**Kick-off memo: collaborative arm on a mobile base**

Small-batch factories want one machine that drives between benches, loads and unloads them, and carries parts boxes. It must work where people walk. We will build 60 a year for these customers.

**Arm work**
- Six axes, 8 kg payload, 1,300 mm reach from shoulder to wrist. The load's centre may lie 100 mm in front of the tool face.
- Existing grippers fit ISO 9409-1-50-4-M6 and an 8-pin M12 socket with 24 V. They must keep their grip after a stop.
- Dust and splash protection for the arm: IP54.
- The base must stand firm while the arm works.

**Travel**
- At least 0.9 m/s, indoors, and over 1 in 12 ramps, with the arm folded and 100 kg of boxes on the deck.
- It must turn round in a 1,500 mm aisle.
- At most 800 mm wide, 1,350 mm long and 1,700 mm high with the arm folded. People lift boxes on by hand, so the deck is at most 650 mm up.
- At most 320 kg without load, for the customers' goods lifts.

**People**
- A person in the way, driving forward or in reverse, must stop it, to PL d.
- Stop buttons within reach at both ends, and a touch screen for the operator.

**Energy**
- 48 V, and 6 hours at a mean draw of 450 W.
- It charges itself at existing docks. Their two contacts meet the middle of its front at 109 and 129 mm above the floor and carry 30 A.
- The battery must come out without removing the arm or the deck.

**Our shop**
We are an automation builder with a fabrication and machine shop. We have no press for drawn sheet-metal shapes. Two fitters assemble each machine with hand tools, so each joint must be finished and tested on the bench before it joins the arm.

---

**1. What the load does to the arm and the floor**

The wrist offsets put the tool face 119 mm to one side of the fourth axis and 108 mm out. With the load's centre 100 mm further out, its lever is √(119² + 208²) = 240 mm from that axis and 1.56 m from the shoulder. The arm's own links and joints beyond the shoulder add about 18 kg m (estimate). The shoulder therefore holds 9.81 × (8 × 1.56 + 18) ≈ 300 N m, or about 290 with the load's centre at the tool face. The elbow holds about 116 N m and the first wrist axis about 21 N m.

On the ramp, machine, boxes and payload come to 383 kg. That takes 383 × 9.81 / 12 = 313 N, plus about 75 N of rolling drag at 2 %.

**2. Turning in the aisle without losing grip on a ramp**

- Steered wheels on a 930 mm wheelbase need a circle of about 3.3 m at 45° of lock. Four roller wheels could turn on the spot, but need four drives.
- I choose two driven wheels at mid-length and four castors. The base sweeps a 1,291 mm circle.
- Fixed drive wheels would hang about 20 mm clear at the foot of a ramp: (466 + 24) / 12 / 2. Each wheel therefore sits on a sprung swing arm with 220 × sin 6° = 23 mm of travel each way.
- The spring gives 4.4 N/mm × 74 mm × 305/220 = 450 N at the wheel. With the drive's own weight, each tyre presses down with about 560 N.
- The ramp needs 388 N, or 19 N m a wheel; each gear motor is rated for 30 N m. The grip needed is 388 / 1,120 = 0.35. A stop downhill from 1.05 m/s in 0.8 s needs (313 − 75 + 383 × 1.05 / 0.8) / 1,120 = 0.66. Polyurethane can't be counted on for that, so stops on ramps must take longer, with longer scanner fields; both are to be worked out.

**3. Reaching out without tipping**

The arm stands 250 mm behind the front face. At mid-length it would lose 300 mm of reach ahead.

Sideways is the worst case. A castor swivelled inward touches the floor 290 − 24 = 266 mm from the centreline, and the far spring helps to tip the base. What remains is (230 + 53) × 9.81 × 0.266 − 560 × 0.551 + 560 × 0.019 ≈ 440 N m; I work to 420. The arm holds 300 N m, and its stopping ramp is limited to 380. At 100°/s and full reach it also pulls outward with (8 × 1.56 + 18) × 1.75² = 93 N, 0.707 m up. That adds 66 N m and makes 446, so the arm must move more slowly there; how slowly is still open. Spring-applied locks on the castors close with the wheel brakes, and the arm works only while they are closed.

**4. Seeing people within 800 mm**

Scanners on two opposite corners would see all round, but stand about 75 mm out. Within 800 mm the body shrinks to 650, and the tipping limit falls to about 380 N m, with no margin over a stop.

I put one safety scanner in a slot across the front, 57 mm high and 120 deep. It sees about 198°. A second stands out of the rear, low down. The flanks stay unseen, so turning on the spot is limited to 0.3 m/s. Someone beside it could still be crushed against a bench, so flanks and corners need pressure-sensitive edges that stop it, clear of the scanners' view and at most (800 − 726) / 2 = 37 mm thick. It must turn slowly enough to stop within their give. That speed, and how the edges pass the lamps, the slot and the cover screws, are still to be worked out.

**5. Six joints, three sizes**

One joint size throughout would add 28 kg at the wrist, and 28 × 9.81 × 1.32 ≈ 363 N m at the shoulder. I use three:

| Axes | Needed | Rated | Brake through 100:1 |
|---|---|---|---|
| J1, J2 | 300 N m (J2) | 320 | 500 |
| J3 | 116 | 178 | 200 |
| J4–J6 | 21 (J4) | 24 | 50 |

The rating is the lesser of the reducer's own and the motor's through it at 75 %. For J2 that is 4.3 × 100 × 0.75 = 322.5, rounded to 320.

A planetary reducer with 3 arcminutes of play would let the load move 1.4 mm at 1.56 m, so I take strain wave units. Their crossed roller bearings carry the output. In each joint, reducer, hollow shaft and frameless motor form a cartridge; brake, dual encoder and servo board go on from the rear.

**6. Links that carry load and cable**

- Housings are A356 sand castings. Milling the shoulder's T shape from solid would start from a block of about 15 kg.
- The upper arm is a 110 × 94 mm 6061 tube, bonded and cross-pinned into a turned cone. At the lap the wall is 4 mm, and 300 N m gives about 10 MPa.
- The forearm is a cored A356 casting, because its quarter bend narrows as it turns.
- Each spigot enters a socket, is clocked by a key pin and held by radial screws. At the root of the upper arm, where 300 N m bends the joint, 12 M5 on a 67 mm radius carry up to 2 × 300 / (12 × 0.067) = 746 N each.
- Loose cores run through tubes of 21, 16 and 12 mm bore, with a loop at each board. No cable hangs outside the arm.

**7. A frame for the arm, a skin for the rest**

The arm stands on a 24 mm steel pad, welded to two 40 × 60 × 3 mm cross rails, 176 mm apart. The more loaded rail takes 300/0.176 + 260 = 1,965 N. As a simple 635 mm beam it sees 34 MPa.

The deck is 8 mm aluminium with a hole round the pad, so the arm does not load it. It weighs 16 kg; steel would weigh 47. The worst place for a box is behind the arm, on a 257 mm strip between the side rails: 981 × 635 / 4 / 2,741 = 57 MPa, with up to 6.9 mm of sag.

Covers are 1.5 mm DC01, rolled round the corners and folded, since we cannot draw sheet.

**8. Energy, stops and wiring**

- A 48 V, 60 Ah rack battery holds 2,880 Wh, or 6.4 h at 450 W. It slides out through a rear hatch.
- A stop brakes the drives on a ramp, then opens two contactors in series. The arm's 24 V stays on, so grippers hold.
- In the end covers the stop buttons would sit only 398 and 480 mm above the floor, under the 600 of ISO 13850. They stand in bought housings on the deck's two right-hand corners, with their heads at 556 + 60 + 26 = 642 mm. The front one is 52 mm clear of the turning shoulder. Stretched out level, though, the upper arm would pass 707 − 55 − 642 = 10 mm over it, and the forearm 18 mm over the rear one, and crush a hand. The controller therefore keeps upper arm, forearm, wrist and load at least 100 mm from both heads, so the arm can't lie level over them. A hand on the front one can still be touched by the shoulder, which belongs in the tests of contact forces.
- The charging strips are dead until the dock is recognised.
- J1 and J2 can each draw 18 A, while the arm supply is limited to 30 A. Moves are planned within that.
- Base cables are tied in looms along the frame.

**Making**

- Frame: sawn box tube and laser-cut S235, welded and coated. The arm pad is faced and reamed after welding.
- Covers and deck: laser cut, bent where needed, powder coated.
- Castings: milled, then drilled in jigs.
- Sleeves, shafts, flanges, foot and cone: turned. The shafts' bearing seats are ground.
- Caps: sintered PA12. Lamp lenses: moulded polycarbonate.
- Bought: reducers, motors, brakes, encoders, bearings, wheel drives, castors, battery, scanners, controllers, screen and switchgear.

**Assembly and service**

1. Weld and coat the frame; set its rivet nuts.
2. Fit castors and sprung drives, then floor electrics and sensors.
3. Slide the loaded electrics shelf in from the side; wire it.
4. Fit front and rear covers, battery, hatch, deck, stop buttons and side covers.
5. Build and test each joint on the bench.
6. Bolt down the foot. Add the joined shoulder pair, then links and joints outward, threading the harness.
7. Close the caps; calibrate.

Side covers open the electrics and caps open the servo boards. The deck lifts off only after the arm.

**Check against the brief**

| Target | Verdict |
|---|---|
| 8 kg at 1,300 mm | Reach met: 1,320 mm, though not level over the stop buttons. Load not shown yet: J2 300 of 320 N m, J4 21 of 24, on estimated masses. Links and joints must be weighed, and J2 needs a stronger motor if they are heavier. Motor heat in long holds is to be tested |
| Tool face, M12 socket, grip after stop | Face and socket met: four M6 on a 50 mm circle, 31.5 mm pilot, 8 pins. 24 V stays on after a stop, at up to 1.5 A; whether the grippers need more is a question to the buyer |
| IP54 arm | To be tested; seals and gaskets fitted, except a trim ring at the first wrist joint's socket, which must be added |
| Standing firm | Met on estimated masses for holding: 300 of 420 N m; missed for a stop from full speed at full reach, 446, until that speed is cut, and at a power loss in a fast descent at full reach |
| 0.9 m/s | Met: 1.05 m/s |
| Ramp with 100 kg | Torque and travel met: 19 of 30 N m a wheel, 20 of 23 mm; grip to be tested on the climb, and missing for a quick stop downhill |
| 1,500 mm aisle | Met: 1,291 mm; at most 1,291 + 2 × 37 = 1,365 with the edges |
| Width, length | Met: 726 mm over screw heads, at most 800 with the pressure-sensitive edges; 1,193 mm over key and rear scanner bracket |
| Folded height, deck | Met: 1,501 and 556 mm |
| 320 kg | Met: 275 kg, estimated |
| People, PL d | Missed for a person lying ahead, and for someone beside the base as it turns; otherwise to be validated. The arm's contact forces are to be tested |
| Stop buttons, screen | Screen fitted, its middle 476 mm above the floor; if a trial shows that operators must kneel to it, it must move up. Stop buttons met in place and height: one at each end, 642 mm above the floor; reach to be tested |
| 6 h at 450 W | Missed if a tenth stays in reserve: 5.8 h; 6.4 h on nominal capacity is to be tested. The reserve needs 6 × 450 / 0.9 / 48 = 62.5 Ah, so a denser module in the same case, as a cross rail bars a longer one; whether one is sold is to be checked |
| Dock | Contact heights met: 109 and 129 mm. Docking and charging at 30 A are to be tested |
| Battery removal | Met: 483 × 133 mm through a 490 × 150 mm opening |
| 60 a year, bench-built joints | Joints met, apart from caps that close over the harness (question to the shop: may they close last?); the fitters' hours for 60 a year are to be tested |

Weak spots:
- The front scanner looks at 313 mm, over a lying person. A depth camera covers that, but without a safety rating. The scanner must hang head down, as the floor plate bars it upright, in a slot low enough to see a lying body; camera, docking eye, sonars, lamps and castor leads have to make room.
- A power loss during a fast descent at full reach can lift the far castors for a moment. A capacitor buffer must keep arm and safety controller live until the stopping ramp ends; its size is to be worked out.
- Joint limits are in software only. So is the arm's distance from the stop buttons: if it fails, the arm can crush a hand there. Both must become safety-rated limits, to PL d.
- The battery weighs 33 kg and needs two people to lift it. We deliver a trolley with wheel brakes, not drawn yet, which takes it as it slides out: its bed is level with the tray at 201 mm, and reaches over the rear scanner, which ends at 172 mm.

**Unseen people and lifting castors**

The model that follows doesn't have the lowered front scanner, the pressure-sensitive edges, the capacitor buffer, the denser battery, the arm's safety-rated limits, its lower speed at full reach, the longer stops on ramps or the missing trim ring. All eight hold up its release.

design.py (build123d, millimetres) builds the pieces and their assembly, and ends with product, the parts list, where each made piece names the folder of its shop programs. Its other words: bodies: what moves as one, the first standing still; joins: how the copies of a body hold; joints: a tree, each at 0 in the pose drawn; stops: copies that meet at the end of a range; couples: gears, screws, belts and cables; rolls: how it runs on the floor; springs: their two ends; cables: drawn only; order: each copy with the way it comes from, and how far; show: about six seconds of the product at work; along: threaded on before the wire is fixed; carries: the load of its use; yearly: how many are made in a year; spec: the ratings, loads, sizes and flows of such a product; drives: what moves each axis; tools: tool points with their payload; tolerances: datums, sizes and fits that matter, by piece. Part 1 of 4:

FILE: design.py
"""Mobile manipulator: a six-axis collaborative arm of the 1300 mm class, for 8 kg, on a differential-drive base."""

import functools
import math
from types import SimpleNamespace

from build123d import *


# ---------------------------------------------------------------- standard parts

PITCH = {2: 0.4, 2.5: 0.45, 3: 0.5, 4: 0.7, 5: 0.8, 6: 1, 8: 1.25, 10: 1.5}
CLEAR = {2.5: 2.9, 3: 3.4, 4: 4.5, 5: 5.5, 6: 6.6, 8: 9, 10: 11}  # ISO 273 medium
CAP_HEAD = {2.5: 4.5, 3: 5.5, 4: 7, 5: 8.5, 6: 10, 8: 13, 10: 16}  # ISO 4762
KEY = {2.5: 2, 3: 2.5, 4: 3, 5: 4, 6: 5, 8: 6, 10: 8}
SUNK_HEAD = 2.24  # ISO 10642, times the thread
RIVET_NUT = {5: (7, 10, 11.5), 6: (9, 12, 13)}  # blind rivet nuts: hole, head, length as set
NUT_HEAD = {5: 1, 6: 0}  # M5 has a flat head, which stands the covers off the frame; M6 is countersunk
SINK = 0.3  # countersunk heads lie so far under the surface
GLUE = 0.05  # play of a bonded round seat
SLIP = 0.04  # play of a pilot
SLIDE = 0.1  # play of a large spigot
PRESS = 0.02  # interference of a dowel
BEARING_PRESS = 0.012  # interference of a bearing's ground seat, the middle of m5

UP = (Align.CENTER, Align.CENTER, Align.MIN)
DOWN = (Align.CENTER, Align.CENTER, Align.MAX)
X, Y, Z = Vector(1, 0, 0), Vector(0, 1, 0), Vector(0, 0, 1)


def sin(degrees):
    return math.sin(math.radians(degrees))


def cos(degrees):
    return math.cos(math.radians(degrees))


def tan(degrees):
    return math.tan(math.radians(degrees))


def circle_points(radius, count, start=0):
    return [(radius * cos(start + 360 * k / count), radius * sin(start + 360 * k / count)) for k in range(count)]


def grid_points(across, along):
    return [(i * across / 2, k * along / 2) for i in (-1, 1) for k in (-1, 1)]


def frame(origin, z, x=None):
    """A place whose z axis points along z."""
    z = Vector(z)
    return Plane(origin=origin, z_dir=z, x_dir=x or (Y if abs(z.X) > 0.9 else X - z * z.X)).location


def radial(radius, count, z):
    """Places round the z axis that look outward."""
    return [frame((x, y, z), (x, y, 0), Z) for x, y in circle_points(radius, count, 180 / count)]


def chamfered(points):
    """An outline in which each point (r, z, c) is broken by a chamfer c."""
    out = []
    for before, point, after in zip(points[-1:] + points[:-1], points, points[1:] + points[:1]):
        for other in (before, after) if len(point) == 3 else ():
            share = point[2] / math.dist(point[:2], other[:2])
            out.append((point[0] + (other[0] - point[0]) * share, point[1] + (other[1] - point[1]) * share))
        out += [point] * (len(point) == 2)
    return out


def half_section(points):
    """The half section (r, z) of a round piece, for revolve."""
    with BuildSketch(Plane.XZ) as section:
        Polygon(*chamfered(points), align=None)
    return section.sketch


def ring_section(bore, outside, start, end, edge=0.0):
    corners = [(bore / 2, start), (outside / 2, start), (outside / 2, end), (bore / 2, end)]
    return half_section([(r, z, edge) if edge and r else (r, z) for r, z in corners])


def make_ring(bore, outside, start, end, edge=0.0):
    with BuildPart() as ring:
        revolve(ring_section(bore, outside, start, end, edge), Axis.Z)
    return ring.part


def make_screw(standard, d, length):
    """A socket screw: cap head (ISO4762), countersunk (ISO10642) or button head (ISO7380)."""
    tip = [(0, -length), (d / 2, -length, 0.1 * d)]
    head = {"ISO4762": [(d / 2, 0), (CAP_HEAD[d] / 2, 0), (CAP_HEAD[d] / 2, d, 0.08 * d), (0, d)],
            "ISO10642": [(d / 2, (1 - SUNK_HEAD) * d / 2), (SUNK_HEAD * d / 2, 0), (0, 0)],
            "ISO7380": [(d / 2, 0), (0.95 * d, 0), (0.95 * d, 0.1 * d), (0.74 * d, 0.38 * d), (0.4 * d, 0.55 * d), (0, 0.55 * d)]}[standard]
    with BuildPart() as screw:
        revolve(half_section(tip + head), Axis.Z)
        with BuildSketch(Plane.XY.offset(head[-1][1])):
            RegularPolygon(KEY[d] / 2 if standard == "ISO4762" else 0.31 * d, 6, major_radius=False)
        extrude(amount=-0.4 * d, mode=Mode.SUBTRACT)
    return screw.part


def make_set_screw(d, length):
    with BuildPart() as screw:
        revolve(half_section([(0, -length), (d / 2, -length, 0.25 * d), (d / 2, 0), (0, 0)]), Axis.Z)
        with BuildSketch():
            RegularPolygon(0.225 * d, 6, major_radius=False)
        extrude(amount=-0.6 * d, mode=Mode.SUBTRACT)
    return screw.part


def make_dowel(d, length):
    return make_ring(0, d, 0, length, 0.1 * d)


PILLAR_FLATS, PILLAR_STUD, PILLAR_THREAD = 5.5, 6, 7


def make_pillar(height):
    """Male-female hexagon standoff M3."""
    with BuildPart() as pillar:
        with BuildSketch():
            RegularPolygon(PILLAR_FLATS / 2, 6, major_radius=False, rotation=30)
        extrude(amount=height)
        Cylinder(1.5, PILLAR_STUD, align=DOWN)
        with Locations((0, 0, height)):
            Hole(1.5, PILLAR_THREAD)
    return pillar.part


def rivet_nut_profile(d, length):
    hole, head, _ = RIVET_NUT[d]
    rim = [(hole / 2, 0), (head / 2, 0)] if NUT_HEAD[d] else [(hole / 2, (hole - head) / 2)]
    return [(hole / 2, -length), *rim, (head / 2, NUT_HEAD[d])]


def make_rivet_nut(d):
    length = RIVET_NUT[d][2]
    with BuildPart() as nut:  # without the collar that setting folds up behind the wall
        revolve(half_section([(d / 2, -length), *rivet_nut_profile(d, length), (0.6 * d, NUT_HEAD[d]), (0.6 * d, d + 1 - length), (d / 2, d + 1 - length)]), Axis.Z)
    return nut.part


def make_o_ring(bore, cord):
    with BuildPart() as ring:
        Torus((bore + cord) / 2, cord / 2)
    return ring.part


def thread(d, start, end, male=False, pitch=None):
    return {"male": male, "d": d, "pitch": pitch or PITCH[d], "from": list(start), "to": list(end)}


# ---------------------------------------------------------------- arm: sizes

ARM_Y = 250  # first axis, behind the front face
UPPER_ARM, FOREARM = 720, 600  # axis to axis
FOREARM_LEAN = 14.5  # from plumb, as parked
GAP = 1  # between a housing's mouth and the next link
TRIM_WALL = 1.5
BOARD_T = 1.6
RETAINER_T = 1.5
CAP_WALL = 2.5
GASKET_T, GASKET_GAP = 3, 2
COLLAR_END, SEAL_Z, SEAL_CORD = 5.5, 2.3, 2  # the output flange's collar in the mouth, and its seal
PILOT_DEPTH = 2.5
END_WALL, BEARING_W, WASHER_T = 9.5, 7, 1.5  # rear wall of the motor sleeve
BRAKE_PILOT = 1.5  # the brake sits so deep in the sleeve, and the encoder on the brake
READER_SEAT, CODE_RING_T, CODE_DISC_T, CODE_BEARING_W = 7.5, 3.5, 2, 4
SET_M, SET_L = 2, 5  # set screws of the encoder rings
KEY_D, KEY_L, KEY_OUT, KEY_Z, KEYWAY_L = 3, 6, 1.2, 4, 6.5  # a pin in each spigot finds the keyway of its socket
RATIO = 100
PILLAR_START, BRAKE_START, OUTPUT_DOWEL_ANGLE = 60, 0, 15  # angles of the first pillar, the first brake screw and the output's dowel
PLUG_ANGLES = {"motor": 90, "encoder": 140, "brake": 270}  # on top of a servo board

# Servo boards come in two sizes. Each has a harness plug for the cable tube and one for the side branch; the large one has two power plugs as well.
LARGE_BOARD = dict(board_name="Large", board=116, board_flat=52, board_hole=26, pillar_r=49, plug_r=48, lane_r=61,
                   harness_plugs={"tube": (-30, 15), "branch": (44, 13)}, power_plugs={"tube": (-33, -11), "branch": (29, -11)})
SMALL_BOARD = dict(board_name="Small", board=74, board_flat=29, board_hole=15, pillar_r=29.5, plug_r=28.8, lane_r=39,
                   harness_plugs={"tube": (22, 9), "branch": (22, -9)}, power_plugs={})

# Joints come in three sizes. z runs from the housing's mouth to its cap, and the side branch points along +x.
# rated is the lesser of what the reducer is rated for and what the motor gives through it at 75 % efficiency; peak is at the servo board's current limit.
SHOULDER = SimpleNamespace(
    name="Shoulder", od=170, top=183, wall=5, branch_z=91, branch_x=107, boss=150, blend=4, cut_z=124, slant=29, cap_r=17,
    neck=147, neck_l=17, socket=134, spigot_l=15, radial_m=5, radial_n=12, radial_l=16, radial_z=8,
    gear="high-torque cup unit 40", gear_nm=(345, 738), flange=160, flange_t=12, pcd=146, flange_m=6, flange_l=30, body=127, body_l=37, seat=28, bore=32, wave=44,  # reducer
    out=100, out_pcd=80, out_m=8, out_l=25, stub=54, stub_l=6, in_pcd=45, in_m=4, in_l=30, gear_grams=(3450, 1100, 450), rated=320, peak=450, dowel=(5, 16, 6),
    stator=115, stack=25, overhang=6.5, air=88, rotor=74, motor_nm=4.3, motor_rpm=1700, motor_amps=19, motor_grams=(880, 330),  # motor
    sleeve=133, sleeve_t=5, tail=123, ring_l=18, hub_l=26, collar_t=2, shoulder=34, bearing=(30, 42), code_bearing=(30, 37), tube=(24, 21), web=13, recess=96,
    brake=84, brake_l=20, brake_nm=5, brake_w=14, brake_pcd=76, brake_m=3, brake_screw=35, brake_grams=(540, 70), lead_r=50, lead_hole=8, lead_d=2,
    pillars=(35, 15), harness_x=71, **LARGE_BOARD)
ELBOW = SimpleNamespace(
    name="Elbow", od=148, top=162, wall=4.5, branch_z=68, branch_x=94, boss=116, blend=5, cut_z=128, slant=18, cap_r=16,
    neck=123, neck_l=14, socket=104, spigot_l=12, radial_m=4, radial_n=12, radial_l=16, radial_z=6.5,
    gear="high-torque cup unit 32", gear_nm=(178, 433), flange=138, flange_t=10, pcd=127, flange_m=5, flange_l=25, body=110, body_l=31, seat=24, bore=26, wave=35,  # reducer
    out=85, out_pcd=66, out_m=6, out_l=20, stub=42, stub_l=6, in_pcd=35.5, in_m=3, in_l=20, gear_grams=(2050, 700, 250), rated=178, peak=260, dowel=(4, 12, 5),
    stator=100, stack=15, overhang=5.5, air=76, rotor=62, motor_nm=2.4, motor_rpm=2500, motor_amps=16, motor_grams=(470, 190),  # motor
    sleeve=116, sleeve_t=4, tail=108, ring_l=15, hub_l=16, collar_t=2, shoulder=28.5, bearing=(25, 37), code_bearing=(25, 32), tube=(19, 16), web=10, recess=80,
    brake=72, brake_l=16, brake_nm=2, brake_w=10, brake_pcd=64, brake_m=3, brake_screw=30, brake_grams=(310, 40), lead_r=43, lead_hole=8, lead_d=2,
    pillars=(32, 15), harness_x=62, **LARGE_BOARD)
WRIST = SimpleNamespace(
    name="Wrist", od=90, top=128, wall=4, branch_z=56, branch_x=62, boss=82, blend=3, cut_z=99, slant=17, cap_r=9,
    neck=79, neck_l=11, socket=70, spigot_l=10, radial_m=3, radial_n=8, radial_l=10, radial_z=5.5,
    gear="short hollow unit 17", gear_nm=(24, 54), flange=80, flange_t=6, pcd=73, flange_m=3, flange_l=14, body=64, body_l=20, seat=16, bore=19, wave=24,  # reducer
    out=54, out_pcd=40, out_m=3, out_l=12, stub=33, stub_l=5, in_pcd=28, in_m=2.5, in_l=16, gear_grams=(510, 170, 90), rated=24, peak=54, dowel=(3, 10, 4),
    stator=60, stack=10, overhang=4.5, air=43, rotor=33, motor_nm=0.5, motor_rpm=4000, motor_amps=5, motor_grams=(140, 54),  # motor
    sleeve=67, sleeve_t=3, tail=66, ring_l=9, hub_l=13, collar_t=1.5, shoulder=22.5, bearing=(20, 32), code_bearing=(17, 23), tube=(14, 12), web=8, recess=49,
    brake=46, brake_l=13, brake_nm=0.5, brake_w=6, brake_pcd=40, brake_m=2.5, brake_screw=25, brake_grams=(110, 14), lead_r=26.2, lead_hole=4.5, lead_d=1.5,
    pillars=(28, 15), harness_x=37, **SMALL_BOARD)
GEAR_SCREWS, ROTOR_SCREWS = 12, 6
TUBE_PLAY = 0.03  # of the cable tube in its seats
MAGNET_OUT = 2  # the magnets stand so far out of the stack at each end

for j in (SHOULDER, ELBOW, WRIST):  # the stack along each joint's axis
    j.mouth = j.flange + 0.4
    j.ledge = j.seat + j.sleeve_t
    j.ring_end = j.ledge + j.ring_l
    j.input_z = j.seat + j.body_l + j.stub_l
    j.rotor_z = j.input_z + j.collar_t
    j.stack_z = j.rotor_z + MAGNET_OUT
    j.wall_z = j.stack_z + j.stack + j.overhang + 1
    j.brake_z = j.wall_z + END_WALL
    j.tail_z = j.brake_z + BRAKE_PILOT
    j.bearing_z = j.brake_z - WASHER_T - BEARING_W
    j.reader_z = j.brake_z + j.brake_l - BRAKE_PILOT
    j.motor_ring_z = j.brake_z + j.brake_l + 0.7
    j.output_ring_z = j.motor_ring_z + CODE_RING_T + 0.8
    j.lid_z = j.output_ring_z + CODE_DISC_T + 0.5
    j.collar_z = j.lid_z + CODE_BEARING_W + 0.3
    j.board_z = j.tail_z + j.pillars[0]
    j.retainer_z = j.board_z + BOARD_T + j.pillars[1]
    j.flats = j.bearing[0] - 2
    j.ring_seat = j.flats - 0.4
    j.reader_room = j.flats + 11
    j.shaft_bore = j.tube[0] + 1
    j.tube_seat = j.tube[0] - 0.5
    j.seal = j.flange - 3
    j.radial_depth = j.radial_l + SINK - (j.neck - j.socket) / 2 + 1.5 * PITCH[j.radial_m]
    j.flange_depth = j.flange_l - j.flange_t - j.sleeve_t + 1.5 * PITCH[j.flange_m]
    j.dowel_d, j.dowel_l, j.dowel_depth = j.dowel
    j.case_dowel, j.output_dowel = (-j.pcd / 2, 0), circle_points(j.out_pcd / 2, 1, OUTPUT_DOWEL_ANGLE)[0]

FOOT_D, FOOT_RIM, FOOT_TOP_D, FOOT_CONE_H, FOOT_H = 212, 8, 163, 42, 59
FOOT_BULGE = (97, 26)  # radius and height halfway up the flank
FOOT_PCD, FOOT_BOLTS, FOOT_BOLT_START, FOOT_SEAT, FOOT_RECESS = 184, 6, 30, 14, 17.5
FOOT_BORE, DOWEL_R, DOWEL_ANGLES, DOWEL_D, DOWEL_L, DOWEL_DEPTH = 120, 85, (0, 180), 8, 20, 12
TUBE_D, TUBE_BORE, TUBE_LAP, TUBE_LAP_D = 110, 94, 40, 102
CONE_L, CONE_RIM = 70, 6
CROSS_PIN, CROSS_PIN_ANGLES = (6, 10), (0, 105, 255)  # through the bonded lap, which they let close one way only
TUBE_L = UPPER_ARM - SHOULDER.branch_x - CONE_L - ELBOW.branch_x
FOREARM_OFFSET, FOREARM_D, FOREARM_END_D, FOREARM_WALL = 82, 96, 84, 4.5
BEND_X, BEND_Z = 68, 16  # the point that the forearm bends about
FOREARM_L = FOREARM - WRIST.branch_x
FOREARM_BORE, FOREARM_NOSE = 50, 25
TOOL_D, TOOL_BODY_L, TOOL_L, TOOL_ROOM, TOOL_ROOM_L = 78, 45, 51, 58, 35
TOOL_BOSS, TOOL_PILOT, TOOL_PILOT_L, TOOL_PCD, TOOL_M, TOOL_PIN, TOOL_THREAD_L = 63, 31.5, 6, 50, 6, 6, 10  # ISO 9409-1-50-4-M6
TOOL_SOCKET_Z, TOOL_SOCKET_FLAT, TOOL_SOCKET_SPOT, TOOL_SOCKET_M, TOOL_SOCKET_L = 26, 37, 24, 16, 15  # M12 panel socket, M16 x 1.5
TOOL_BOARD, TOOL_BOARD_FLAT, TOOL_PILLAR, TOOL_PILLARS = 55, 18, 8, [(-18, 0), (18, 0)]
TOOL_PLUG_Y, TOOL_HARNESS_Y = -7, 3


# ---------------------------------------------------------------- arm: made pieces

def cap_plane(j, lift=0.0):
    """The oblique seam between a housing and its cap."""
    return Plane(origin=(0, 0, j.cut_z), x_dir=(cos(j.slant), 0, sin(j.slant)), z_dir=(-sin(j.slant), 0, cos(j.slant))).offset(lift)


def branch(j):
    """The face of a housing's side socket; z runs into the socket."""
    return frame((j.branch_x, 0, j.branch_z), -X, Z)


def socket_screws(j):
    """The heads of the radial screws round a socket whose face is z = 0."""
    return radial(j.neck / 2 - SINK, j.radial_n, j.radial_z)


def socket_section(j):
    """What is bored out of a socket, with its lead-in."""
    return half_section([(0, -1), (j.socket / 2 + 1.5, -1), (j.socket / 2, 0.5), (j.socket / 2, j.spigot_l + 1), (0, j.spigot_l + 1)])


@functools.cache
def keyway(socket):
    """The slot on the +x side of a socket whose face is z = 0."""
    with BuildPart() as slot:
        with BuildSketch(Plane.XY.offset(-1)):
            with Locations((socket / 2, 0)):
                SlotCenterToCenter(2 * KEY_OUT, KEY_D + SLIP)
        extrude(amount=KEYWAY_L + 1)
    return slot.part


def key_place(j, face, way, angle=0):
    """The inner end of the key pin in a spigot that stands on z = face and points along way; z looks outward."""
    return Rot(0, 0, angle) * frame((j.socket / 2 + KEY_OUT - KEY_L, 0, face + way * KEY_Z), X, Z)


def key_hole(place):
    with BuildPart() as hole:
        with Locations(place):
            Cylinder((KEY_D - PRESS) / 2, KEY_L, align=UP)
    return hole.part


@functools.cache
def housing_body(name):
    """Barrel and branch of a housing, blended, before anything is cut."""
    j = {j.name: j for j in (SHOULDER, ELBOW, WRIST)}[name]
    collar = j.neck / 2 + TRIM_WALL
    flare = [(collar, j.neck_l + 1), (j.boss / 2, j.neck_l + 5)] if j.boss / 2 < collar else []
    with BuildPart() as body:
        Cylinder(j.od / 2, j.top + 20, align=UP, rotation=(0, 0, 180))
        with Locations(branch(j) * Pos(0, 0, j.neck_l)):
            Cylinder(j.boss / 2, j.branch_x - j.neck_l, align=UP)
        fillet([e for e in body.edges() if e.geom_type not in (GeomType.CIRCLE, GeomType.LINE)], j.blend)
        if flare:
            revolve(branch(j) * half_section([(0, j.neck_l), (collar, j.neck_l), *flare, (0, j.neck_l + 5)]), Axis((0, 0, j.branch_z), X))
    return body.part


def housing_room(j, stock=0.0):
    """The cored room in a housing; stock is left on the bores that are machined."""
    inside, ring = j.od / 2 - j.wall - stock / 10, j.sleeve / 2 - stock
    with BuildPart() as passage:
        with Locations(branch(j)):
            Cylinder(j.socket / 2 - 2, j.branch_x, align=UP)
        Cylinder(j.od / 2 - 1, j.ring_end - 1, align=UP, mode=Mode.SUBTRACT)
    with BuildPart() as room:
        revolve(half_section([(0, -1), (j.mouth / 2 - stock, -1), (j.mouth / 2 - stock, j.ledge - stock, *[2] * bool(stock)), (ring, j.ledge - stock, 0.5), (ring, j.ring_end),
                              (inside, j.ring_end, 3), (inside, j.top + 30), (0, j.top + 30)]), Axis.Z)
        add(passage.part)
    return room.part


def make_housing(j):
    with BuildPart() as housing:
        add(housing_body(j.name))
        with Locations(branch(j)):
            Cylinder(j.neck / 2, j.neck_l, align=UP)
        split(bisect_by=cap_plane(j), keep=Keep.BOTTOM)
        add(housing_room(j), mode=Mode.SUBTRACT)
        revolve(half_section([(0, -1), (j.mouth / 2 + 1.8, -1), (j.mouth / 2 - 0.2, 1), (0, 1)]), Axis.Z, mode=Mode.SUBTRACT)  # lead-in for the seal
        revolve(half_section([(j.od / 2 - 2.5, -1), (j.od / 2 + 1, -1), (j.od / 2 + 1, 2.5)]), Axis.Z, mode=Mode.SUBTRACT)
        revolve(branch(j) * socket_section(j), Axis((0, 0, j.branch_z), X), mode=Mode.SUBTRACT)
        with Locations((0, 0, j.ledge)):
            with PolarLocations(j.pcd / 2, GEAR_SCREWS, 15):
                Cylinder(j.flange_m / 2, j.flange_depth, align=UP, mode=Mode.SUBTRACT)
            with Locations(j.case_dowel):
                Cylinder((j.dowel_d - PRESS) / 2, j.dowel_depth, align=UP, mode=Mode.SUBTRACT)
        add(branch(j) * keyway(j.socket), mode=Mode.SUBTRACT)
        add([branch(j) * p * sunk_hole(j.radial_m, (j.neck - j.socket) / 2 + 0.5) for p in socket_screws(j)], mode=Mode.SUBTRACT)
    return housing.part


@functools.cache
def sunk_hole(d, depth):
    """The room of a countersunk screw whose head's top is z = 0."""
    rim = SUNK_HEAD * d / 2
    with BuildPart() as hole:
        revolve(half_section([(0, -depth), (CLEAR[d] / 2, -depth), (CLEAR[d] / 2, CLEAR[d] / 2 - rim), (rim + 1, 1), (0, 1)]), Axis.Z)
    return hole.part


CAP_SCREW_L, CAP_BOSS, CAP_SEAT = 12, 10, 5.5
CAP_TAB, CAP_TAB_ANGLE, CAP_TAB_PLAY = 3, 40, 1.2


def cap_tabs(j):
    """Three tabs reach into the housing, and take a knock on the cap off the pillars."""
    outside = j.od - 2 * (j.wall + CAP_TAB_PLAY)
    with BuildPart() as tabs:
        for k in range(3):
            turn = Rot(0, 0, PILLAR_START + 120 * k - CAP_TAB_ANGLE / 2)
            with BuildPart():
                revolve(turn * ring_section(outside - 2 * CAP_WALL + 0.6, j.od - 2, 0, j.top), Axis.Z, CAP_TAB_ANGLE)
                split(bisect_by=cap_plane(j, GASKET_GAP + 0.5), keep=Keep.TOP)
                revolve(turn * ring_section(outside - 2 * CAP_WALL + 0.6, outside, 0, j.top), Axis.Z, CAP_TAB_ANGLE)
        split(bisect_by=cap_plane(j, -CAP_TAB), keep=Keep.TOP)
        split(bisect_by=cap_plane(j, GASKET_GAP + 6), keep=Keep.BOTTOM)
        revolve(half_section([(0, 0), (j.od / 2 - 0.5, 0), (j.od / 2 - 0.5, j.top - 1, 0.62 * j.cap_r), (0, j.top - 1)]), Axis.Z, mode=Mode.INTERSECT)
    return tabs.part


def make_cap(j):
    post = j.retainer_z + RETAINER_T
    with BuildPart() as cap:
        Cylinder(j.od / 2, j.top, align=UP)
        fillet(cap.edges().sort_by(Axis.Z)[-1], j.cap_r)
        with BuildPart(mode=Mode.SUBTRACT) as room:
            Cylinder(j.od / 2 - CAP_WALL, j.top - CAP_WALL, align=UP)
            fillet(room.edges().sort_by(Axis.Z)[-1], j.cap_r - CAP_WALL)
        split(bisect_by=cap_plane(j, GASKET_GAP), keep=Keep.TOP)
        add(cap_tabs(j))
        with Locations((0, 0, post)):
            with PolarLocations(j.pillar_r, 3, PILLAR_START):
                Cylinder(CAP_BOSS / 2, j.top - post - 1, align=UP)
        with Locations((0, 0, j.top)):
            with PolarLocations(j.pillar_r, 3, PILLAR_START):
                CounterBoreHole(CLEAR[3] / 2, 3.2, j.top - post - CAP_SEAT, j.top - post)
    return cap.part


def gasket_radii(j):
    """Half axes of the gasket's outer and inner edges."""
    outer, inner, lean = j.od / 2 - 0.3, j.od / 2 - j.wall, GASKET_GAP / 2 * tan(j.slant)
    return [(outer / cos(j.slant) - lean, outer), (inner / cos(j.slant), inner)]


def make_gasket(j):
    outer, inner = gasket_radii(j)
    with BuildPart() as gasket:
        with BuildSketch():
            Ellipse(*outer)
            Ellipse(*inner, mode=Mode.SUBTRACT)
        extrude(amount=GASKET_T)
    return gasket.part


TRIM_GRIP = 1


def make_trim_ring(j):
    """An endless silicone band, stretched over a socket's screws; it lies between the socket's shoulder and the next link."""
    return make_ring(j.neck - TRIM_GRIP, j.neck + 2 * TRIM_WALL, 0.3, j.neck_l - 0.3)


def sleeve_profile(j):
    stack_end, step = j.stack_z + j.stack, j.seat + j.body_l + 1
    return [(j.body / 2 + SLIP / 2, j.seat, 0.4), (j.flange / 2, j.seat, 0.4), (j.flange / 2, j.ledge, 0.6), (j.sleeve / 2 - SLIDE / 2, j.ledge),
            (j.sleeve / 2 - SLIDE / 2, step + 3), (j.tail / 2, step + 4 + (j.sleeve - j.tail) / 2), (j.tail / 2, j.tail_z, 0.5),
            (j.brake / 2 + SLIP / 2, j.tail_z, 0.4), (j.brake / 2 + SLIP / 2, j.brake_z), (j.bearing[1] / 2, j.brake_z, 0.3), (j.bearing[1] / 2, j.wall_z, 0.5), (j.stator / 2 - 1.3, j.wall_z), (j.stator / 2 - 1.3, stack_end),
            (j.stator / 2 + GLUE / 2, stack_end), (j.stator / 2 + GLUE / 2, step, 0.5), (j.body / 2 + SLIP / 2, step)]


PILLAR_DEPTH = 6.8


def make_sleeve(j):
    with BuildPart() as sleeve:
        revolve(half_section(sleeve_profile(j)), Axis.Z)
        with Locations((0, 0, j.ledge)):
            with PolarLocations(j.pcd / 2, GEAR_SCREWS, 15):
                Cylinder(CLEAR[j.flange_m] / 2, j.sleeve_t, align=DOWN, mode=Mode.SUBTRACT)
            with Locations(j.case_dowel):
                Cylinder(j.dowel_d / 2 + SLIP / 2, j.sleeve_t, align=DOWN, mode=Mode.SUBTRACT)
        with Locations((0, 0, j.brake_z)):
            with PolarLocations(j.brake_pcd / 2, 3, BRAKE_START):
                Hole(j.brake_m / 2, END_WALL)
        with Locations((0, 0, j.tail_z)):
            with PolarLocations(j.pillar_r, 3, PILLAR_START):
                Hole(1.5, PILLAR_DEPTH)
            with Locations((0, j.lead_r)):
                Hole(j.lead_hole / 2, j.tail_z - j.wall_z)  # for the motor's leads
    return sleeve.part


def rotor_shaft_profile(j, stock=0.0):
    """stock is left on the bearing's seat, which is ground."""
    hub_end, end = j.input_z + j.hub_l, j.motor_ring_z + CODE_RING_T
    journal, neck = (j.bearing[0] + BEARING_PRESS) / 2 + stock, j.bearing[0] / 2 - 0.2
    return [(j.shaft_bore / 2, j.input_z - 3), (j.bore / 2 - SLIP / 2, j.input_z - 3, 0.4), (j.bore / 2 - SLIP / 2, j.input_z), (j.rotor / 2 + 1.5, j.input_z),
            (j.rotor / 2 + 1.5, j.rotor_z), (j.rotor / 2 - GLUE / 2, j.rotor_z), (j.rotor / 2 - GLUE / 2, hub_end, 0.3), (j.shoulder / 2, hub_end),
            (j.shoulder / 2, j.bearing_z), (journal, j.bearing_z), (journal, j.bearing_z + BEARING_W), (neck, j.bearing_z + BEARING_W + 0.8),
            (neck, j.motor_ring_z), (j.ring_seat / 2, j.motor_ring_z), (j.ring_seat / 2, end, 0.3), (j.shaft_bore / 2, end)]


def make_rotor_shaft(j):
    with BuildPart() as shaft:
        revolve(half_section(rotor_shaft_profile(j)), Axis.Z)
        with Locations((0, 0, j.input_z)):
            with PolarLocations(j.in_pcd / 2, ROTOR_SCREWS):
                Cylinder(CLEAR[j.in_m] / 2, j.hub_l, align=UP, mode=Mode.SUBTRACT)
        with Locations((0, 0, j.brake_z + 1)):
            with PolarLocations(j.flats / 2 + 2, 2):
                Box(4, j.bearing[0], j.brake_l + 1, align=UP, mode=Mode.SUBTRACT)  # flats for the brake disc
    return shaft.part


SEAL_GROOVE = 2.8


def output_flange_profile(j, groove=True):
    end, collar, low, high = -GAP - j.spigot_l, j.mouth / 2 - 0.3, SEAL_Z - SEAL_GROOVE / 2, SEAL_Z + SEAL_GROOVE / 2
    seal = [(collar, low), (j.seal / 2, low), (j.seal / 2, high), (collar, high)] * groove
    return [((j.tube_seat + TUBE_PLAY) / 2, -GAP - j.web), (j.recess / 2, -GAP - j.web), (j.recess / 2, end, 0.4), (j.socket / 2 - SLIDE / 2, end, 0.6),
            (j.socket / 2 - SLIDE / 2, -GAP), (collar, -GAP), *seal, (collar, COLLAR_END, 0.4), (j.body / 2 + 1, COLLAR_END), (j.body / 2 + 1, PILOT_DEPTH - GAP),
            (j.out / 2 + SLIP / 2, PILOT_DEPTH - GAP, 0.4), (j.out / 2 + SLIP / 2, -GAP), ((j.tube_seat + TUBE_PLAY) / 2, -GAP, 0.1)]


def spigot_holes(j, face, way):
    """The mouths of the tapped holes round a spigot that stands on z = face and points along way."""
    return radial(j.socket / 2, j.radial_n, face + way * j.radial_z)


def make_output_flange(j):
    with BuildPart() as flange:
        revolve(half_section(output_flange_profile(j)), Axis.Z)
        with Locations((0, 0, -GAP)):
            with PolarLocations(j.out_pcd / 2, GEAR_SCREWS):
                Cylinder(CLEAR[j.out_m] / 2, j.web, align=DOWN, mode=Mode.SUBTRACT)
            with Locations(j.output_dowel):
                Cylinder((j.dowel_d - PRESS) / 2, j.dowel_depth, align=DOWN, mode=Mode.SUBTRACT)
        add(key_hole(key_place(j, -GAP, -1)), mode=Mode.SUBTRACT)
        with Locations(*spigot_holes(j, -GAP, -1)):
            Cylinder(j.radial_m / 2, j.radial_depth, align=DOWN, mode=Mode.SUBTRACT)
    return flange.part


def cable_tube_profile(j):
    start, end = -GAP - j.web, j.collar_z + CODE_RING_T
    bore, seat, outside = j.tube[1] / 2, j.tube_seat / 2, j.tube[0] / 2
    return [(bore, start, 0.3), (seat, start, 0.3), (seat, -GAP), (outside, 1 - GAP), (outside, j.output_ring_z - 1), (seat, j.output_ring_z), (seat, end, 0.3), (bore, end, 0.3)]


def make_cable_tube(j):
    with BuildPart() as tube:
        revolve(half_section(cable_tube_profile(j)), Axis.Z)
    return tube.part


def make_servo_board(j):
    with BuildPart() as board:
        with BuildSketch():
            Circle(j.board / 2)
            with Locations((j.board_flat, 0)):
                Rectangle(j.board, j.board, align=(Align.MIN, Align.CENTER), mode=Mode.SUBTRACT)  # the harness passes here
            Circle(j.board_hole / 2, mode=Mode.SUBTRACT)
            with PolarLocations(j.pillar_r, 3, PILLAR_START):
                Circle(1.6, mode=Mode.SUBTRACT)
        extrude(amount=BOARD_T)
    return board.part


RETAINER_ARM = 9


def make_retainer(j):
    """The three-armed plate over a servo board, to which the harness is tied."""
    with BuildPart() as plate:
        with BuildSketch():
            Circle(j.board_hole / 2 + 7)
            with PolarLocations(j.pillar_r / 2, 3, PILLAR_START):
                SlotCenterToCenter(j.pillar_r, RETAINER_ARM)
            Circle(j.board_hole / 2, mode=Mode.SUBTRACT)
            with PolarLocations(j.pillar_r, 3, PILLAR_START):
                Circle(CLEAR[3] / 2, mode=Mode.SUBTRACT)
            with PolarLocations(0.68 * j.pillar_r, 3, PILLAR_START):
                SlotOverall(6, 2.5, mode=Mode.SUBTRACT)  # for cable ties
        extrude(amount=RETAINER_T)
    return plate.part


def socket_profile(j, face, way):
    """From the floor of a turned socket, over its face, to the end of its neck."""
    return [(j.socket / 2, face + way * (j.spigot_l + 1)), (j.socket / 2, face, 0.5), (j.neck / 2, face), (j.neck / 2, face + way * j.neck_l)]


def foot_profile():
    return [(FOOT_BORE / 2, 0, 1), (FOOT_D / 2, 0, 0.5), (FOOT_D / 2, FOOT_RIM), (FOOT_TOP_D / 2, FOOT_CONE_H), *socket_profile(SHOULDER, FOOT_H, -1)[::-1],
            (FOOT_BORE / 2, FOOT_H - SHOULDER.spigot_l - 1, 1)]


FOOT_SOCKET = frame((0, 0, FOOT_H), -Z, X)


def make_foot():
    j, points = SHOULDER, chamfered(foot_profile())
    k = points.index((FOOT_D / 2, FOOT_RIM))
    with BuildPart() as foot:
        with BuildSketch(Plane.XZ):
            with BuildLine():
                Polyline(*points[k + 1:], *points[:k + 1])
                ThreePointArc(points[k], FOOT_BULGE, points[k + 1])
            make_face()
        revolve(axis=Axis.Z)
        with Locations((0, 0, FOOT_H)):
            with PolarLocations(FOOT_PCD / 2, FOOT_BOLTS, FOOT_BOLT_START):
                CounterBoreHole(CLEAR[10] / 2, FOOT_RECESS / 2, FOOT_H - FOOT_SEAT, FOOT_H)
        with Locations(*[(DOWEL_R * cos(a), DOWEL_R * sin(a)) for a in DOWEL_ANGLES]):
            Cylinder(DOWEL_D / 2 + 0.025, DOWEL_DEPTH, align=UP, mode=Mode.SUBTRACT)
        add(FOOT_SOCKET * keyway(j.socket), mode=Mode.SUBTRACT)
        add([FOOT_SOCKET * p * sunk_hole(j.radial_m, (j.neck - j.socket) / 2 + 0.5) for p in socket_screws(j)], mode=Mode.SUBTRACT)
    return foot.part


def arm_cone_profile():
    j = SHOULDER
    return [(j.socket / 2 - 12, -j.spigot_l, 0.5), (j.socket / 2 - SLIDE / 2, -j.spigot_l, 0.6), (j.socket / 2 - SLIDE / 2, 0), (j.boss / 2, 0), (j.boss / 2, CONE_RIM),
            (TUBE_D / 2 + 4, CONE_L - 30), (TUBE_D / 2, CONE_L), (TUBE_LAP_D / 2 + GLUE, CONE_L, 0.5), (TUBE_LAP_D / 2 + GLUE, CONE_L - TUBE_LAP - 5),
            (j.socket / 2 - 12, CONE_RIM)]


CONE_KEY, TUBE_KEY = key_place(SHOULDER, 0, -1, 180), key_place(ELBOW, TUBE_L, 1, 180)


def cross_pins(z):
    """The inner ends of the pins through the lap that ends at z; they look outward."""
    return [Rot(0, 0, angle) * frame((TUBE_BORE / 2, 0, z - TUBE_LAP / 2), X, Z) for angle in CROSS_PIN_ANGLES]


def make_arm_cone():
    """The flared lower end of the upper arm."""
    with BuildPart() as cone:
        revolve(half_section(arm_cone_profile()), Axis.Z)
        with Locations(*spigot_holes(SHOULDER, 0, -1)):
            Cylinder(SHOULDER.radial_m / 2, 13, align=DOWN, mode=Mode.SUBTRACT)
        add(key_hole(CONE_KEY), mode=Mode.SUBTRACT)
        with Locations(*cross_pins(CONE_L)):
            Hole((CROSS_PIN[0] - PRESS) / 2, 15)
    return cone.part


def arm_tube_profile():
    spigot, end = ELBOW.socket / 2 - SLIDE / 2, TUBE_L + ELBOW.spigot_l
    return [(TUBE_BORE / 2, -TUBE_LAP), (TUBE_LAP_D / 2, -TUBE_LAP, 0.6), (TUBE_LAP_D / 2, 0), (TUBE_D / 2, 0), (TUBE_D / 2, TUBE_L), (spigot, TUBE_L),
            (spigot, end, 0.6), (TUBE_BORE / 2, end)]


def make_arm_tube():
    with BuildPart() as tube:
        revolve(half_section(arm_tube_profile()), Axis.Z)
        with Locations(*spigot_holes(ELBOW, TUBE_L, 1)):
            Cylinder(ELBOW.radial_m / 2, 6, align=DOWN, mode=Mode.SUBTRACT)
        add(key_hole(TUBE_KEY * Pos(0, 0, -1)), mode=Mode.SUBTRACT)
        with Locations(*cross_pins(0)):
            Hole((CROSS_PIN[0] + GLUE) / 2, 15)
    return tube.part


FOREARM_END = frame((FOREARM_L, 0, FOREARM_OFFSET), X, Z)
FOREARM_KEY = FOREARM_END * key_place(WRIST, 0, 1)


@functools.cache
def forearm_body(hollow=False):
    """The forearm's skin, or the room in it: a quarter bend that narrows, and runs on as a slender cone."""
    first = ELBOW.socket / 2 - 2 if hollow else ELBOW.neck / 2 + TRIM_WALL
    last, end = (d / 2 - FOREARM_WALL * hollow for d in (FOREARM_D, FOREARM_END_D))
    nose = [(end, -FOREARM_NOSE - 15), (FOREARM_BORE / 2, -FOREARM_NOSE + 15), (FOREARM_BORE / 2, WRIST.spigot_l + 1), (0, WRIST.spigot_l + 1)] if hollow else [(end, 0), (0, 0)]
    with BuildPart() as body:
        for angle in range(0, 91, 10):
            reach = BEND_X + (FOREARM_OFFSET - BEND_Z - BEND_X) * sin(angle) ** 2
            with BuildSketch(Plane((BEND_X - reach * cos(angle), 0, BEND_Z + reach * sin(angle)), Y, (sin(angle), 0, cos(angle)))):
                Circle(first + (last - first) * sin(angle))
        loft()
        revolve(frame((0, 0, BEND_Z), Z, Y) * ring_section(0, 2 * first, ELBOW.neck_l - BEND_Z - 3 * hollow, 0), Axis.Z)
        revolve(frame((FOREARM_L, 0, FOREARM_OFFSET), X, Y) * half_section([(0, BEND_X - FOREARM_L), (last, BEND_X - FOREARM_L), *nose]), Axis((0, 0, FOREARM_OFFSET), X))
    return body.part


def make_forearm():
    j, spigot = ELBOW, WRIST.socket / 2 - SLIDE / 2
    with BuildPart() as arm:
        add(forearm_body())
        Cylinder(j.neck / 2, j.neck_l, align=UP)
        revolve(FOREARM_END * half_section([(0, 0), (spigot, 0), (spigot, WRIST.spigot_l, 0.6), (0, WRIST.spigot_l)]), Axis((0, 0, FOREARM_OFFSET), X))
        add(forearm_body(True), mode=Mode.SUBTRACT)
        revolve(socket_section(j), Axis.Z, mode=Mode.SUBTRACT)
        add([keyway(j.socket), key_hole(FOREARM_KEY)], mode=Mode.SUBTRACT)
        add([p * sunk_hole(j.radial_m, (j.neck - j.socket) / 2 + 0.5) for p in socket_screws(j)], mode=Mode.SUBTRACT)
        with Locations(*[FOREARM_END * p for p in spigot_holes(WRIST, 0, 1)]):
            Cylinder(WRIST.radial_m / 2, WRIST.radial_depth, align=DOWN, mode=Mode.SUBTRACT)
    return arm.part


def tool_flange_profile():
    return [(0, TOOL_ROOM_L), (TOOL_ROOM / 2, TOOL_ROOM_L), (TOOL_ROOM / 2, WRIST.spigot_l + 1), *socket_profile(WRIST, 0, 1), (TOOL_D / 2, WRIST.neck_l + 1),
            (TOOL_D / 2, TOOL_BODY_L, 2), (TOOL_BOSS / 2, TOOL_BODY_L), (TOOL_BOSS / 2, TOOL_L, 0.5), (TOOL_PILOT / 2, TOOL_L, 0.5),
            (TOOL_PILOT / 2, TOOL_L - TOOL_PILOT_L), (0, TOOL_L - TOOL_PILOT_L)]


TOOL_SOCKET = frame((0, -TOOL_SOCKET_FLAT, TOOL_SOCKET_Z), -Y, X)


def make_tool_flange():
    j = WRIST
    with BuildPart() as flange:
        revolve(half_section(tool_flange_profile()), Axis.Z)
        with Locations((0, 0, TOOL_L)):
            with PolarLocations(TOOL_PCD / 2, 4, 45):
                Hole(TOOL_M / 2, TOOL_THREAD_L)
            with Locations((TOOL_PCD / 2, 0)):
                Hole(TOOL_PIN / 2, TOOL_PILOT_L + 2)
        with Locations(*[(x, y, TOOL_ROOM_L) for x, y in TOOL_PILLARS]):
            Cylinder(1.5, PILLAR_DEPTH, align=UP, mode=Mode.SUBTRACT)
        add(keyway(j.socket), mode=Mode.SUBTRACT)
        with Locations(TOOL_SOCKET):
            Cylinder(TOOL_SOCKET_SPOT / 2, 3, align=UP, mode=Mode.SUBTRACT)
            Cylinder(TOOL_SOCKET_M / 2, 10, align=DOWN, mode=Mode.SUBTRACT)
        add([p * sunk_hole(j.radial_m, (j.neck - j.socket) / 2 + 0.5) for p in socket_screws(j)], mode=Mode.SUBTRACT)
    return flange.part


def make_tool_board():
    with BuildPart() as board:
        with BuildSketch():
            Circle(TOOL_BOARD / 2)
            with Locations((0, -TOOL_BOARD_FLAT)):
                Rectangle(TOOL_BOARD, TOOL_BOARD, align=(Align.CENTER, Align.MAX), mode=Mode.SUBTRACT)  # clears the M12 socket
            with Locations(*TOOL_PILLARS):
                Circle(1.6, mode=Mode.SUBTRACT)
        extrude(amount=BOARD_T)
    return board.part


# ---------------------------------------------------------------- arm: bought units

def make_reducer_housing(j):
    """Rigid ring, flange and the outer ring of the crossed roller bearing."""
    body, nose = j.body / 2, PILOT_DEPTH + 0.5
    with BuildPart() as case:
        revolve(half_section([(j.out / 2 + 0.3, nose), (body, nose, 0.8), (body, j.seat - j.flange_t), (j.flange / 2, j.seat - j.flange_t, 0.4), (j.flange / 2, j.seat, 0.4), (body, j.seat),
                              (body, j.seat + j.body_l, 0.8), (j.wave / 2 + 0.3, j.seat + j.body_l), (j.wave / 2 + 0.3, j.seat - 2), (j.out / 2 + 0.3, j.seat - 2)]), Axis.Z)
        with Locations((0, 0, j.seat)):
            with PolarLocations(j.pcd / 2, GEAR_SCREWS, 15):
                Cylinder(CLEAR[j.flange_m] / 2, j.flange_t, align=DOWN, mode=Mode.SUBTRACT)
            with Locations(j.case_dowel):
                Cylinder(j.dowel_d / 2 + SLIP / 2, j.flange_t, align=DOWN, mode=Mode.SUBTRACT)
    return case.part


def make_reducer_output(j):
    with BuildPart() as disc:
        revolve(ring_section(j.wave + 0.6, j.out, -GAP, j.seat - 2.3, 0.5), Axis.Z)
        with Locations((0, 0, -GAP)):
            with PolarLocations(j.out_pcd / 2, GEAR_SCREWS):
                Cylinder(j.out_m / 2, 2 * j.out_m, align=UP, mode=Mode.SUBTRACT)
            with Locations(j.output_dowel):
                Cylinder(j.dowel_d / 2 + SLIP / 2, j.dowel_l - j.dowel_depth + 1, align=UP, mode=Mode.SUBTRACT)
    return disc.part


def make_wave_generator(j):
    back = j.seat + j.body_l + 0.4
    with BuildPart() as shaft:
        revolve(half_section([(j.bore / 2, 0), (j.wave / 2, 0), (j.wave / 2, back), (j.stub / 2, back), (j.stub / 2, j.input_z), (j.bore / 2, j.input_z, 0.5)]), Axis.Z)
        with Locations((0, 0, j.input_z)):
            with PolarLocations(j.in_pcd / 2, ROTOR_SCREWS):
                Hole(j.in_m / 2, j.stub_l - 1)
    return shaft.part


def make_stator(j):
    """Lamination stack with its end windings."""
    out, coil, inner, air, a, b = j.stator / 2, j.stator / 2 - 2, j.air / 2 + 1.3, j.air / 2, j.stack_z, j.stack_z + j.stack
    with BuildPart() as stator:
        revolve(half_section([(air, a), (inner, a), (inner, a - j.overhang, 1.3), (coil, a - j.overhang, 1.3), (coil, a), (out, a, 0.4), (out, b, 0.4), (coil, b),
                              (coil, b + j.overhang, 1.3), (inner, b + j.overhang, 1.3), (inner, b), (air, b)]), Axis.Z)
        with Locations((0, 0, a)):
            with PolarLocations(air, 18):
                Box(2, 1.2, j.stack, align=UP, mode=Mode.SUBTRACT)  # slot mouths
    return stator.part


def make_rotor(j):
    with BuildPart() as rotor:
        revolve(ring_section(j.rotor, j.air - 1.2, j.rotor_z, j.rotor_z + j.stack + 2 * MAGNET_OUT, 0.4), Axis.Z)
        with Locations((0, 0, j.rotor_z)):
            with PolarLocations(j.air / 2 - 0.6, 20):
                Box(4, 0.6, j.stack + 2 * MAGNET_OUT, align=UP, mode=Mode.SUBTRACT)  # between the magnets
    return rotor.part


def bearing_race(size, width):
    """Radii of the inner ring's land and of the outer track, and the room beside the balls."""
    section = (size[1] - size[0]) / 2
    return size[0] / 2 + 0.32 * section, size[0] / 2 + 0.75 * section, 0.28 * width


def make_bearing_inner(size, width):
    """The inner ring, with the row of balls as one bead."""
    land, track, side = bearing_race(size, width)
    with BuildPart() as ring:
        revolve(half_section([(size[0] / 2, 0, 0.3), (land, 0), (land, side), (track, side), (track, width - side), (land, width - side), (land, width), (size[0] / 2, width, 0.3)]), Axis.Z)
    return ring.part


def make_bearing_outer(size, width):
    land, track, side = bearing_race(size, width)
    with BuildPart() as ring:
        revolve(ring_section(2 * land + 0.4, size[1], 0, width, 0.3), Axis.Z)
        revolve(ring_section(size[0], 2 * track + 0.06, side - 0.03, width - side + 0.03), Axis.Z, mode=Mode.SUBTRACT)
    return ring.part


def make_brake_body(j):
    """Friction plate, armature and magnet, with the gap in which the disc runs and a pilot for the encoder."""
    bore, disc, pilot, back = j.bearing[0] / 2 + 3, j.brake_pcd / 2 - 2.5, j.reader_room / 2 - SLIP / 2, j.brake_l - BRAKE_PILOT
    with BuildPart() as body:
        revolve(half_section([(bore, 0), (j.brake / 2, 0, 0.3), (j.brake / 2, back, 0.5), (pilot, back), (pilot, j.brake_l, 0.4), (bore, j.brake_l),
                              (bore, 5.2), (disc, 5.2), (disc, 1.8), (bore, 1.8)]), Axis.Z)
        with PolarLocations(j.brake_pcd / 2, 3, BRAKE_START):
            Hole(CLEAR[j.brake_m] / 2)
    return body.part


def make_brake_disc(j):
    with BuildPart() as disc:
        revolve(ring_section(0, j.brake_pcd - 6, 2, 5), Axis.Z)
        revolve(ring_section(0, j.bearing[0] + 5, 1.2, 9), Axis.Z)
        with BuildSketch():
            Circle(j.bearing[0] / 2 - 0.17)
            Rectangle(j.flats + 0.06, j.bearing[0], mode=Mode.INTERSECT)
        extrude(amount=10, mode=Mode.SUBTRACT)
    return disc.part


def make_encoder_reader(j):
    """An aluminium cup over both code rings, with two opposite read heads for each; its lid holds the output ring's bearing."""
    room, seat, lid = j.reader_room / 2, j.code_bearing[1] / 2, j.lid_z - j.reader_z
    top = lid + CODE_BEARING_W
    with BuildPart() as reader:
        revolve(half_section([(room, 0, 0.3), (j.brake / 2, 0), (j.brake / 2, top, 0.5), (seat, top), (seat, lid), (room, lid)]), Axis.Z)
        with Locations((0, 0, top)):
            with PolarLocations(j.brake_pcd / 2, 3, BRAKE_START):
                CounterBoreHole(CLEAR[j.brake_m] / 2, CAP_HEAD[j.brake_m] / 2 + 0.2, top - READER_SEAT)
    return reader.part


def set_screw_place(seat, z):
    """The top of a set screw in a ring that starts at z; it looks toward the low side of the housing's rim."""
    return frame((-seat / 2 - SET_L, 0, z + CODE_RING_T / 2), -X, Z)


def set_screw_thread(seat, z):
    return [thread(SET_M, (-seat / 2 - SET_L, 0, z + CODE_RING_T / 2), (-seat / 2, 0, z + CODE_RING_T / 2))]


def make_motor_ring(j):
    with BuildPart() as ring:
        revolve(ring_section(j.ring_seat + TUBE_PLAY, j.ring_seat + 2 * SET_L + 0.4, j.motor_ring_z, j.motor_ring_z + CODE_RING_T, 0.3), Axis.Z)
        with Locations(set_screw_place(j.ring_seat, j.motor_ring_z)):
            Hole(SET_M / 2, SET_L + 1)
    return ring.part


def make_output_ring(j):
    """Code disc, the journal of its bearing, and the collar that is set on the cable tube."""
    bore, journal, collar = (j.tube_seat + TUBE_PLAY) / 2, j.code_bearing[0] / 2, j.tube_seat / 2 + SET_L + 0.2
    disc, end = j.output_ring_z + CODE_DISC_T, j.collar_z + CODE_RING_T
    with BuildPart() as ring:
        revolve(half_section([(bore, j.output_ring_z, 0.3), (journal + 3, j.output_ring_z), (journal + 3, disc), (journal + 0.9, disc), (journal + 0.9, j.lid_z), (journal, j.lid_z),
                              (journal, j.collar_z), (collar, j.collar_z), (collar, end, 0.3), (bore, end)]), Axis.Z)
        with Locations(set_screw_place(j.tube_seat, j.collar_z)):
            Hole(SET_M / 2, SET_L + 1)
    return ring.part


def make_tool_socket():
    """M12 socket for the tool: 24 V, two inputs, two outputs and RS-485."""
    with BuildPart() as socket:
        with BuildSketch():
            RegularPolygon(10, 6, major_radius=False)
        extrude(amount=4)
        Cylinder(TOOL_SOCKET_M / 2, TOOL_SOCKET_L, align=DOWN)
        revolve(ring_section(8.4, 12, -5, 4), Axis.Z, mode=Mode.SUBTRACT)
        with Locations(*[(x, y, 4) for x, y in [(0, 0), *circle_points(2.75, 7, 270)]]):
            Hole(0.5, 9)
    return socket.part


# ---------------------------------------------------------------- base: sizes

WIDTH, LENGTH, CORNER_R = 720, 1100, 35
SKIRT, DECK_UNDER, DECK_T = 40, 548, 8
DECK_TOP = DECK_UNDER + DECK_T
SKIN = 1.5
HEM, TOP_HEM, HEM_L, HEM_RELIEF = 14, 25, 630, 2  # returned flanges of the covers
SEAM_Y, SEAM_GAP = 162, 1  # from each end
COVER_SCREW_Z, COVER_SCREW_OFF = (80, 303, 526), 10
SLOT_LOW, SLOT_HIGH, SLOT_DEPTH, SLOT_R = 285, 342, 120, 8
RECESS_W, RECESS_DEPTH, RECESS_LEAN = 276, 48, 13
SCREEN, SCREEN_CUTOUT, SCREEN_GLASS, SCREEN_UP = (168, 104), (158, 94), (152, 86), 136  # 7-inch; up the panel
BUTTON_X, BUTTON_UP, BUTTON_HOLE = (-54, 0, 54), 56, 22.3  # IEC 60947-5-1, 22 mm
STOP, STOP_R, STOP_FLOOR, STOP_GLAND = (72, 60), 6, 4, (20, 18)  # emergency stop housings: width and height, corners, floor, cable gland
STOPS, STOP_SCREWS = [(312, 48), (312, LENGTH - 48)], grid_points(58, 58)  # on the deck, outside the turning shoulder
STATUS_WINDOW, STATUS_Z = (85, 20), 253
CAMERA_WINDOW, CAMERA_Z = (212, 48), 203
PANE_T, PANE_LAP = 3, 6
DOCK_EYE, DOCK_EYE_Z = (30, 14), 160
STRIP, STRIP_Z, STRIP_SCREW_X = (62, 12, 8), (109, 129), 20
BLOCK, BLOCK_Z = (70, 38), 119
SPACER_D, SPACER_L = 8, 15  # the contact block's screws clamp through spacers
BLOCK_NOSE = STRIP[2] - 1 + SPACER_L
SONAR_X, SONAR_Z, SONAR_HOLE = (-192, -166), 204, 16.3
LAMP_W, LAMP_H, LAMP_Z, LAMP_PROUD, LENS_W = 42, 140, 162, 1.5, 38  # LAMP_W runs round the corner, LENS_W across it
LAMP_BOARD, LAMP_BOARD_X, LAMP_SCREWS = (16, 160), 17, 150
SCANNER, SCANNER_Y, SCANNER_Z, SCANNER_HEAD = (106, 62), 62, 225, (88, 53)
SCANNER_SCREWS, SCANNER_SEAT = 88, 46
REAR_SCANNER_Y, REAR_SCANNER_Z, REAR_BRACKET_W, REAR_BRACKET_Y = -20, 57, 120, (-75, 50)  # from the rear face; its head stands out, to see past both corners
HATCH_OPENING, HATCH_Z, HATCH_LAP = (490, 150), 272, 20
HATCH_SCREWS = [(x, z) for x in (-225, 0, 225) for z in (-85, 85)]
FAN, FAN_X, FAN_Z, FAN_SCREWS = (80, 25), 280, 412, 71.5
REAR_X, REAR_Z, REAR_SONAR_X = (-120, 0, 120, 240), 480, 280

RAIL, POST, RAIL_WALL, RAIL_R = 40, 60, 3, 4.5
FRAME_X = WIDTH / 2 - SKIN - NUT_HEAD[5]
RAIL_X = FRAME_X - RAIL / 2
INSIDE = 2 * RAIL_X - RAIL
POST_Y = SLOT_DEPTH + 2 + NUT_HEAD[5] + POST / 2
SIDE_L = LENGTH - 2 * POST_Y - POST
FLOOR_Z, FLOOR_T, FLOOR_END, FLOOR_NOTCH = 128, 10, 430, (250, 40)
FLOOR_EDGE, FLOOR_TOP, LOW_Z = SKIN + 1, FLOOR_Z + FLOOR_T, FLOOR_Z + FLOOR_T / 2
FLOOR_EAR = (684, 74)  # over the castors, ahead of the posts
POST_LOW = LOW_Z - RAIL / 2

TAB_W, TAB_T, TAB_LOW = 40, 4, 68  # for the lowest cover screws
MID_Z = 250  # middle rails
ARM_PLATE_T, ARM_RAIL_OFF, DECK_GAP, HARNESS_HOLE = 24, 88, 2, 50  # the arm stands on a round pad, flush in a hole of the deck
DECK_SCREW_Y = (-330, -110, 110, 330)  # from mid-length
BRACKET_W, BRACKET_T, BRACKET_Y, BRACKET_WINDOW = 190, 5, (9, 118), (120, 36)
CAMERA, CAMERA_SCREW_X = (165, 30, 38), 72
DOCK_SCREW, DOCK_TOP = (24, 54), DOCK_EYE_Z - DOCK_EYE[1] / 2
CASTOR_X, CASTOR_Y, CASTOR_LEAD_HOLE = 290, 84, 14  # as far out as they can swivel
CASTOR_D, CASTOR_W, CASTOR_PLATE, CASTOR_HOLES, CASTOR_TRAIL, CASTOR_HUB = 80, 32, (90, 66, 3), (75, 45), 24, 44
WHEEL_D, WHEEL_W, WHEEL_RIM, WHEEL_PCD, WHEEL_SEAT, WHEEL_WEB = 200, 50, 170, 46, 24, 12
AXLE_Y, AXLE_Z = LENGTH / 2, WHEEL_D / 2
SWING_X, SWING_T, SWING_BAR, SWING_TAIL = 238, 12, 50, 112
PIVOT_Y, PIVOT_Z, SWING_ANGLE = 330, 75, 6  # 23 of travel each way: the foot of a 1 in 12 ramp takes 20
SWING_REACH = math.hypot(AXLE_Y - PIVOT_Y, AXLE_Z - PIVOT_Z)
GEARBOX, GEARBOX_L, GEARBOX_PILOT, GEARBOX_PCD, SERVO, SERVO_L, HUB_D = 90, 85, 80, 100, 60, 135, 62
PIN_D, PIN_L, PIN_PLAY, JOURNAL_D, JOURNAL_L = 28, 50, 0.1, 16, 24
BUSH_D, BUSH_FLANGE, BUSH_FLANGE_T, BUSH_L, BUSH_PRESS = 22, 28, 3, 16, 0.04  # s7 in H7
PIVOT_BLOCK, PIVOT_SCREWS = (20, 60, 75), 40
PIVOT_X = [SWING_X + SWING_T / 2 + side * (PIN_L / 2 + 0.2 + BUSH_FLANGE_T + PIVOT_BLOCK[0] / 2) for side in (-1, 1)]
SPRING_X, SPRING_Y, SPRING_D, SPRING_WIRE, SPRING_COILS, SPRING_FREE = 212, 635, 44, 4.5, 15, 205  # 560 N on each wheel, 360 N at full droop
SEAT, SEAT_T, SEAT_TOP, SEAT_HOLE = 50, 8, 95, 25
GUIDE_D, SPRING_PLATE, SPRING_PLATE_T, STEM_D, STOP_WASHER, GUIDE_THREAD = 33, 44, 4, 16, 30, 20
GUIDE_TOP = MID_Z - RAIL / 2 - SPRING_PLATE_T
SPRING_L = GUIDE_TOP - SEAT_TOP
SPRING_REACH = SPRING_Y - PIVOT_Y
BUMP_Z = PIVOT_Z + (SPRING_REACH + GUIDE_D / 2) * tan(SWING_ANGLE) + (SEAT_TOP - PIVOT_Z) / cos(SWING_ANGLE)
DROOP_Z = PIVOT_Z - (SPRING_REACH + STOP_WASHER / 2) * tan(SWING_ANGLE) + (SEAT_TOP - SEAT_T - PIVOT_Z) / cos(SWING_ANGLE)
BATTERY, RACK_W, RACK_HOLES, RACK_EAR_T = (442, 380, 133), 482.6, (465, 57.15), 2  # 19-inch, 3 U, IEC 60297
RACK_Y, TRAY_RAIL_Y, TRAY_Z = 1038, (700, LENGTH - POST_Y - 10), FLOOR_TOP + POST  # the battery slides out level, over the hatch's sill
TRAY_W, TRAY_T, TRAY_FRONT, TRAY_WINDOW, TRAY_FLANGE, TRAY_FLANGE_LOW = 446, 3, 664, (340, 280), 24, 24
BATTERY_Z = TRAY_Z + TRAY_T
TERMINAL_X, TERMINAL_UP, TERMINAL_L = {"plus": -150, "minus": -100, "bus": 140}, 80, 12
SHELF, SHELF_Y, SHELF_T, SHELF_LIP, SHELF_SCREW_Y = (700, 400), 400, 4, 25, (240, 400, 560)
SHELF_HOLE = 8  # for M6, in bent sheet
SHELF_TOP = MID_Z + RAIL / 2 + SHELF_T
DIN_L, DIN_Y, DIN_SCREW_X, DECK_STEP = 520, 545, (-245, 245), 18  # top-hat rail EN 60715, 35 x 7.5
RELAY_BOARD, RELAY_BOARD_AT, RELAY_SCREWS, RELAY_PILLAR = (160, 100), (190, 435), (150, 90), 12
PLUG_PITCH, PLUG_ROW = 11.5, 43
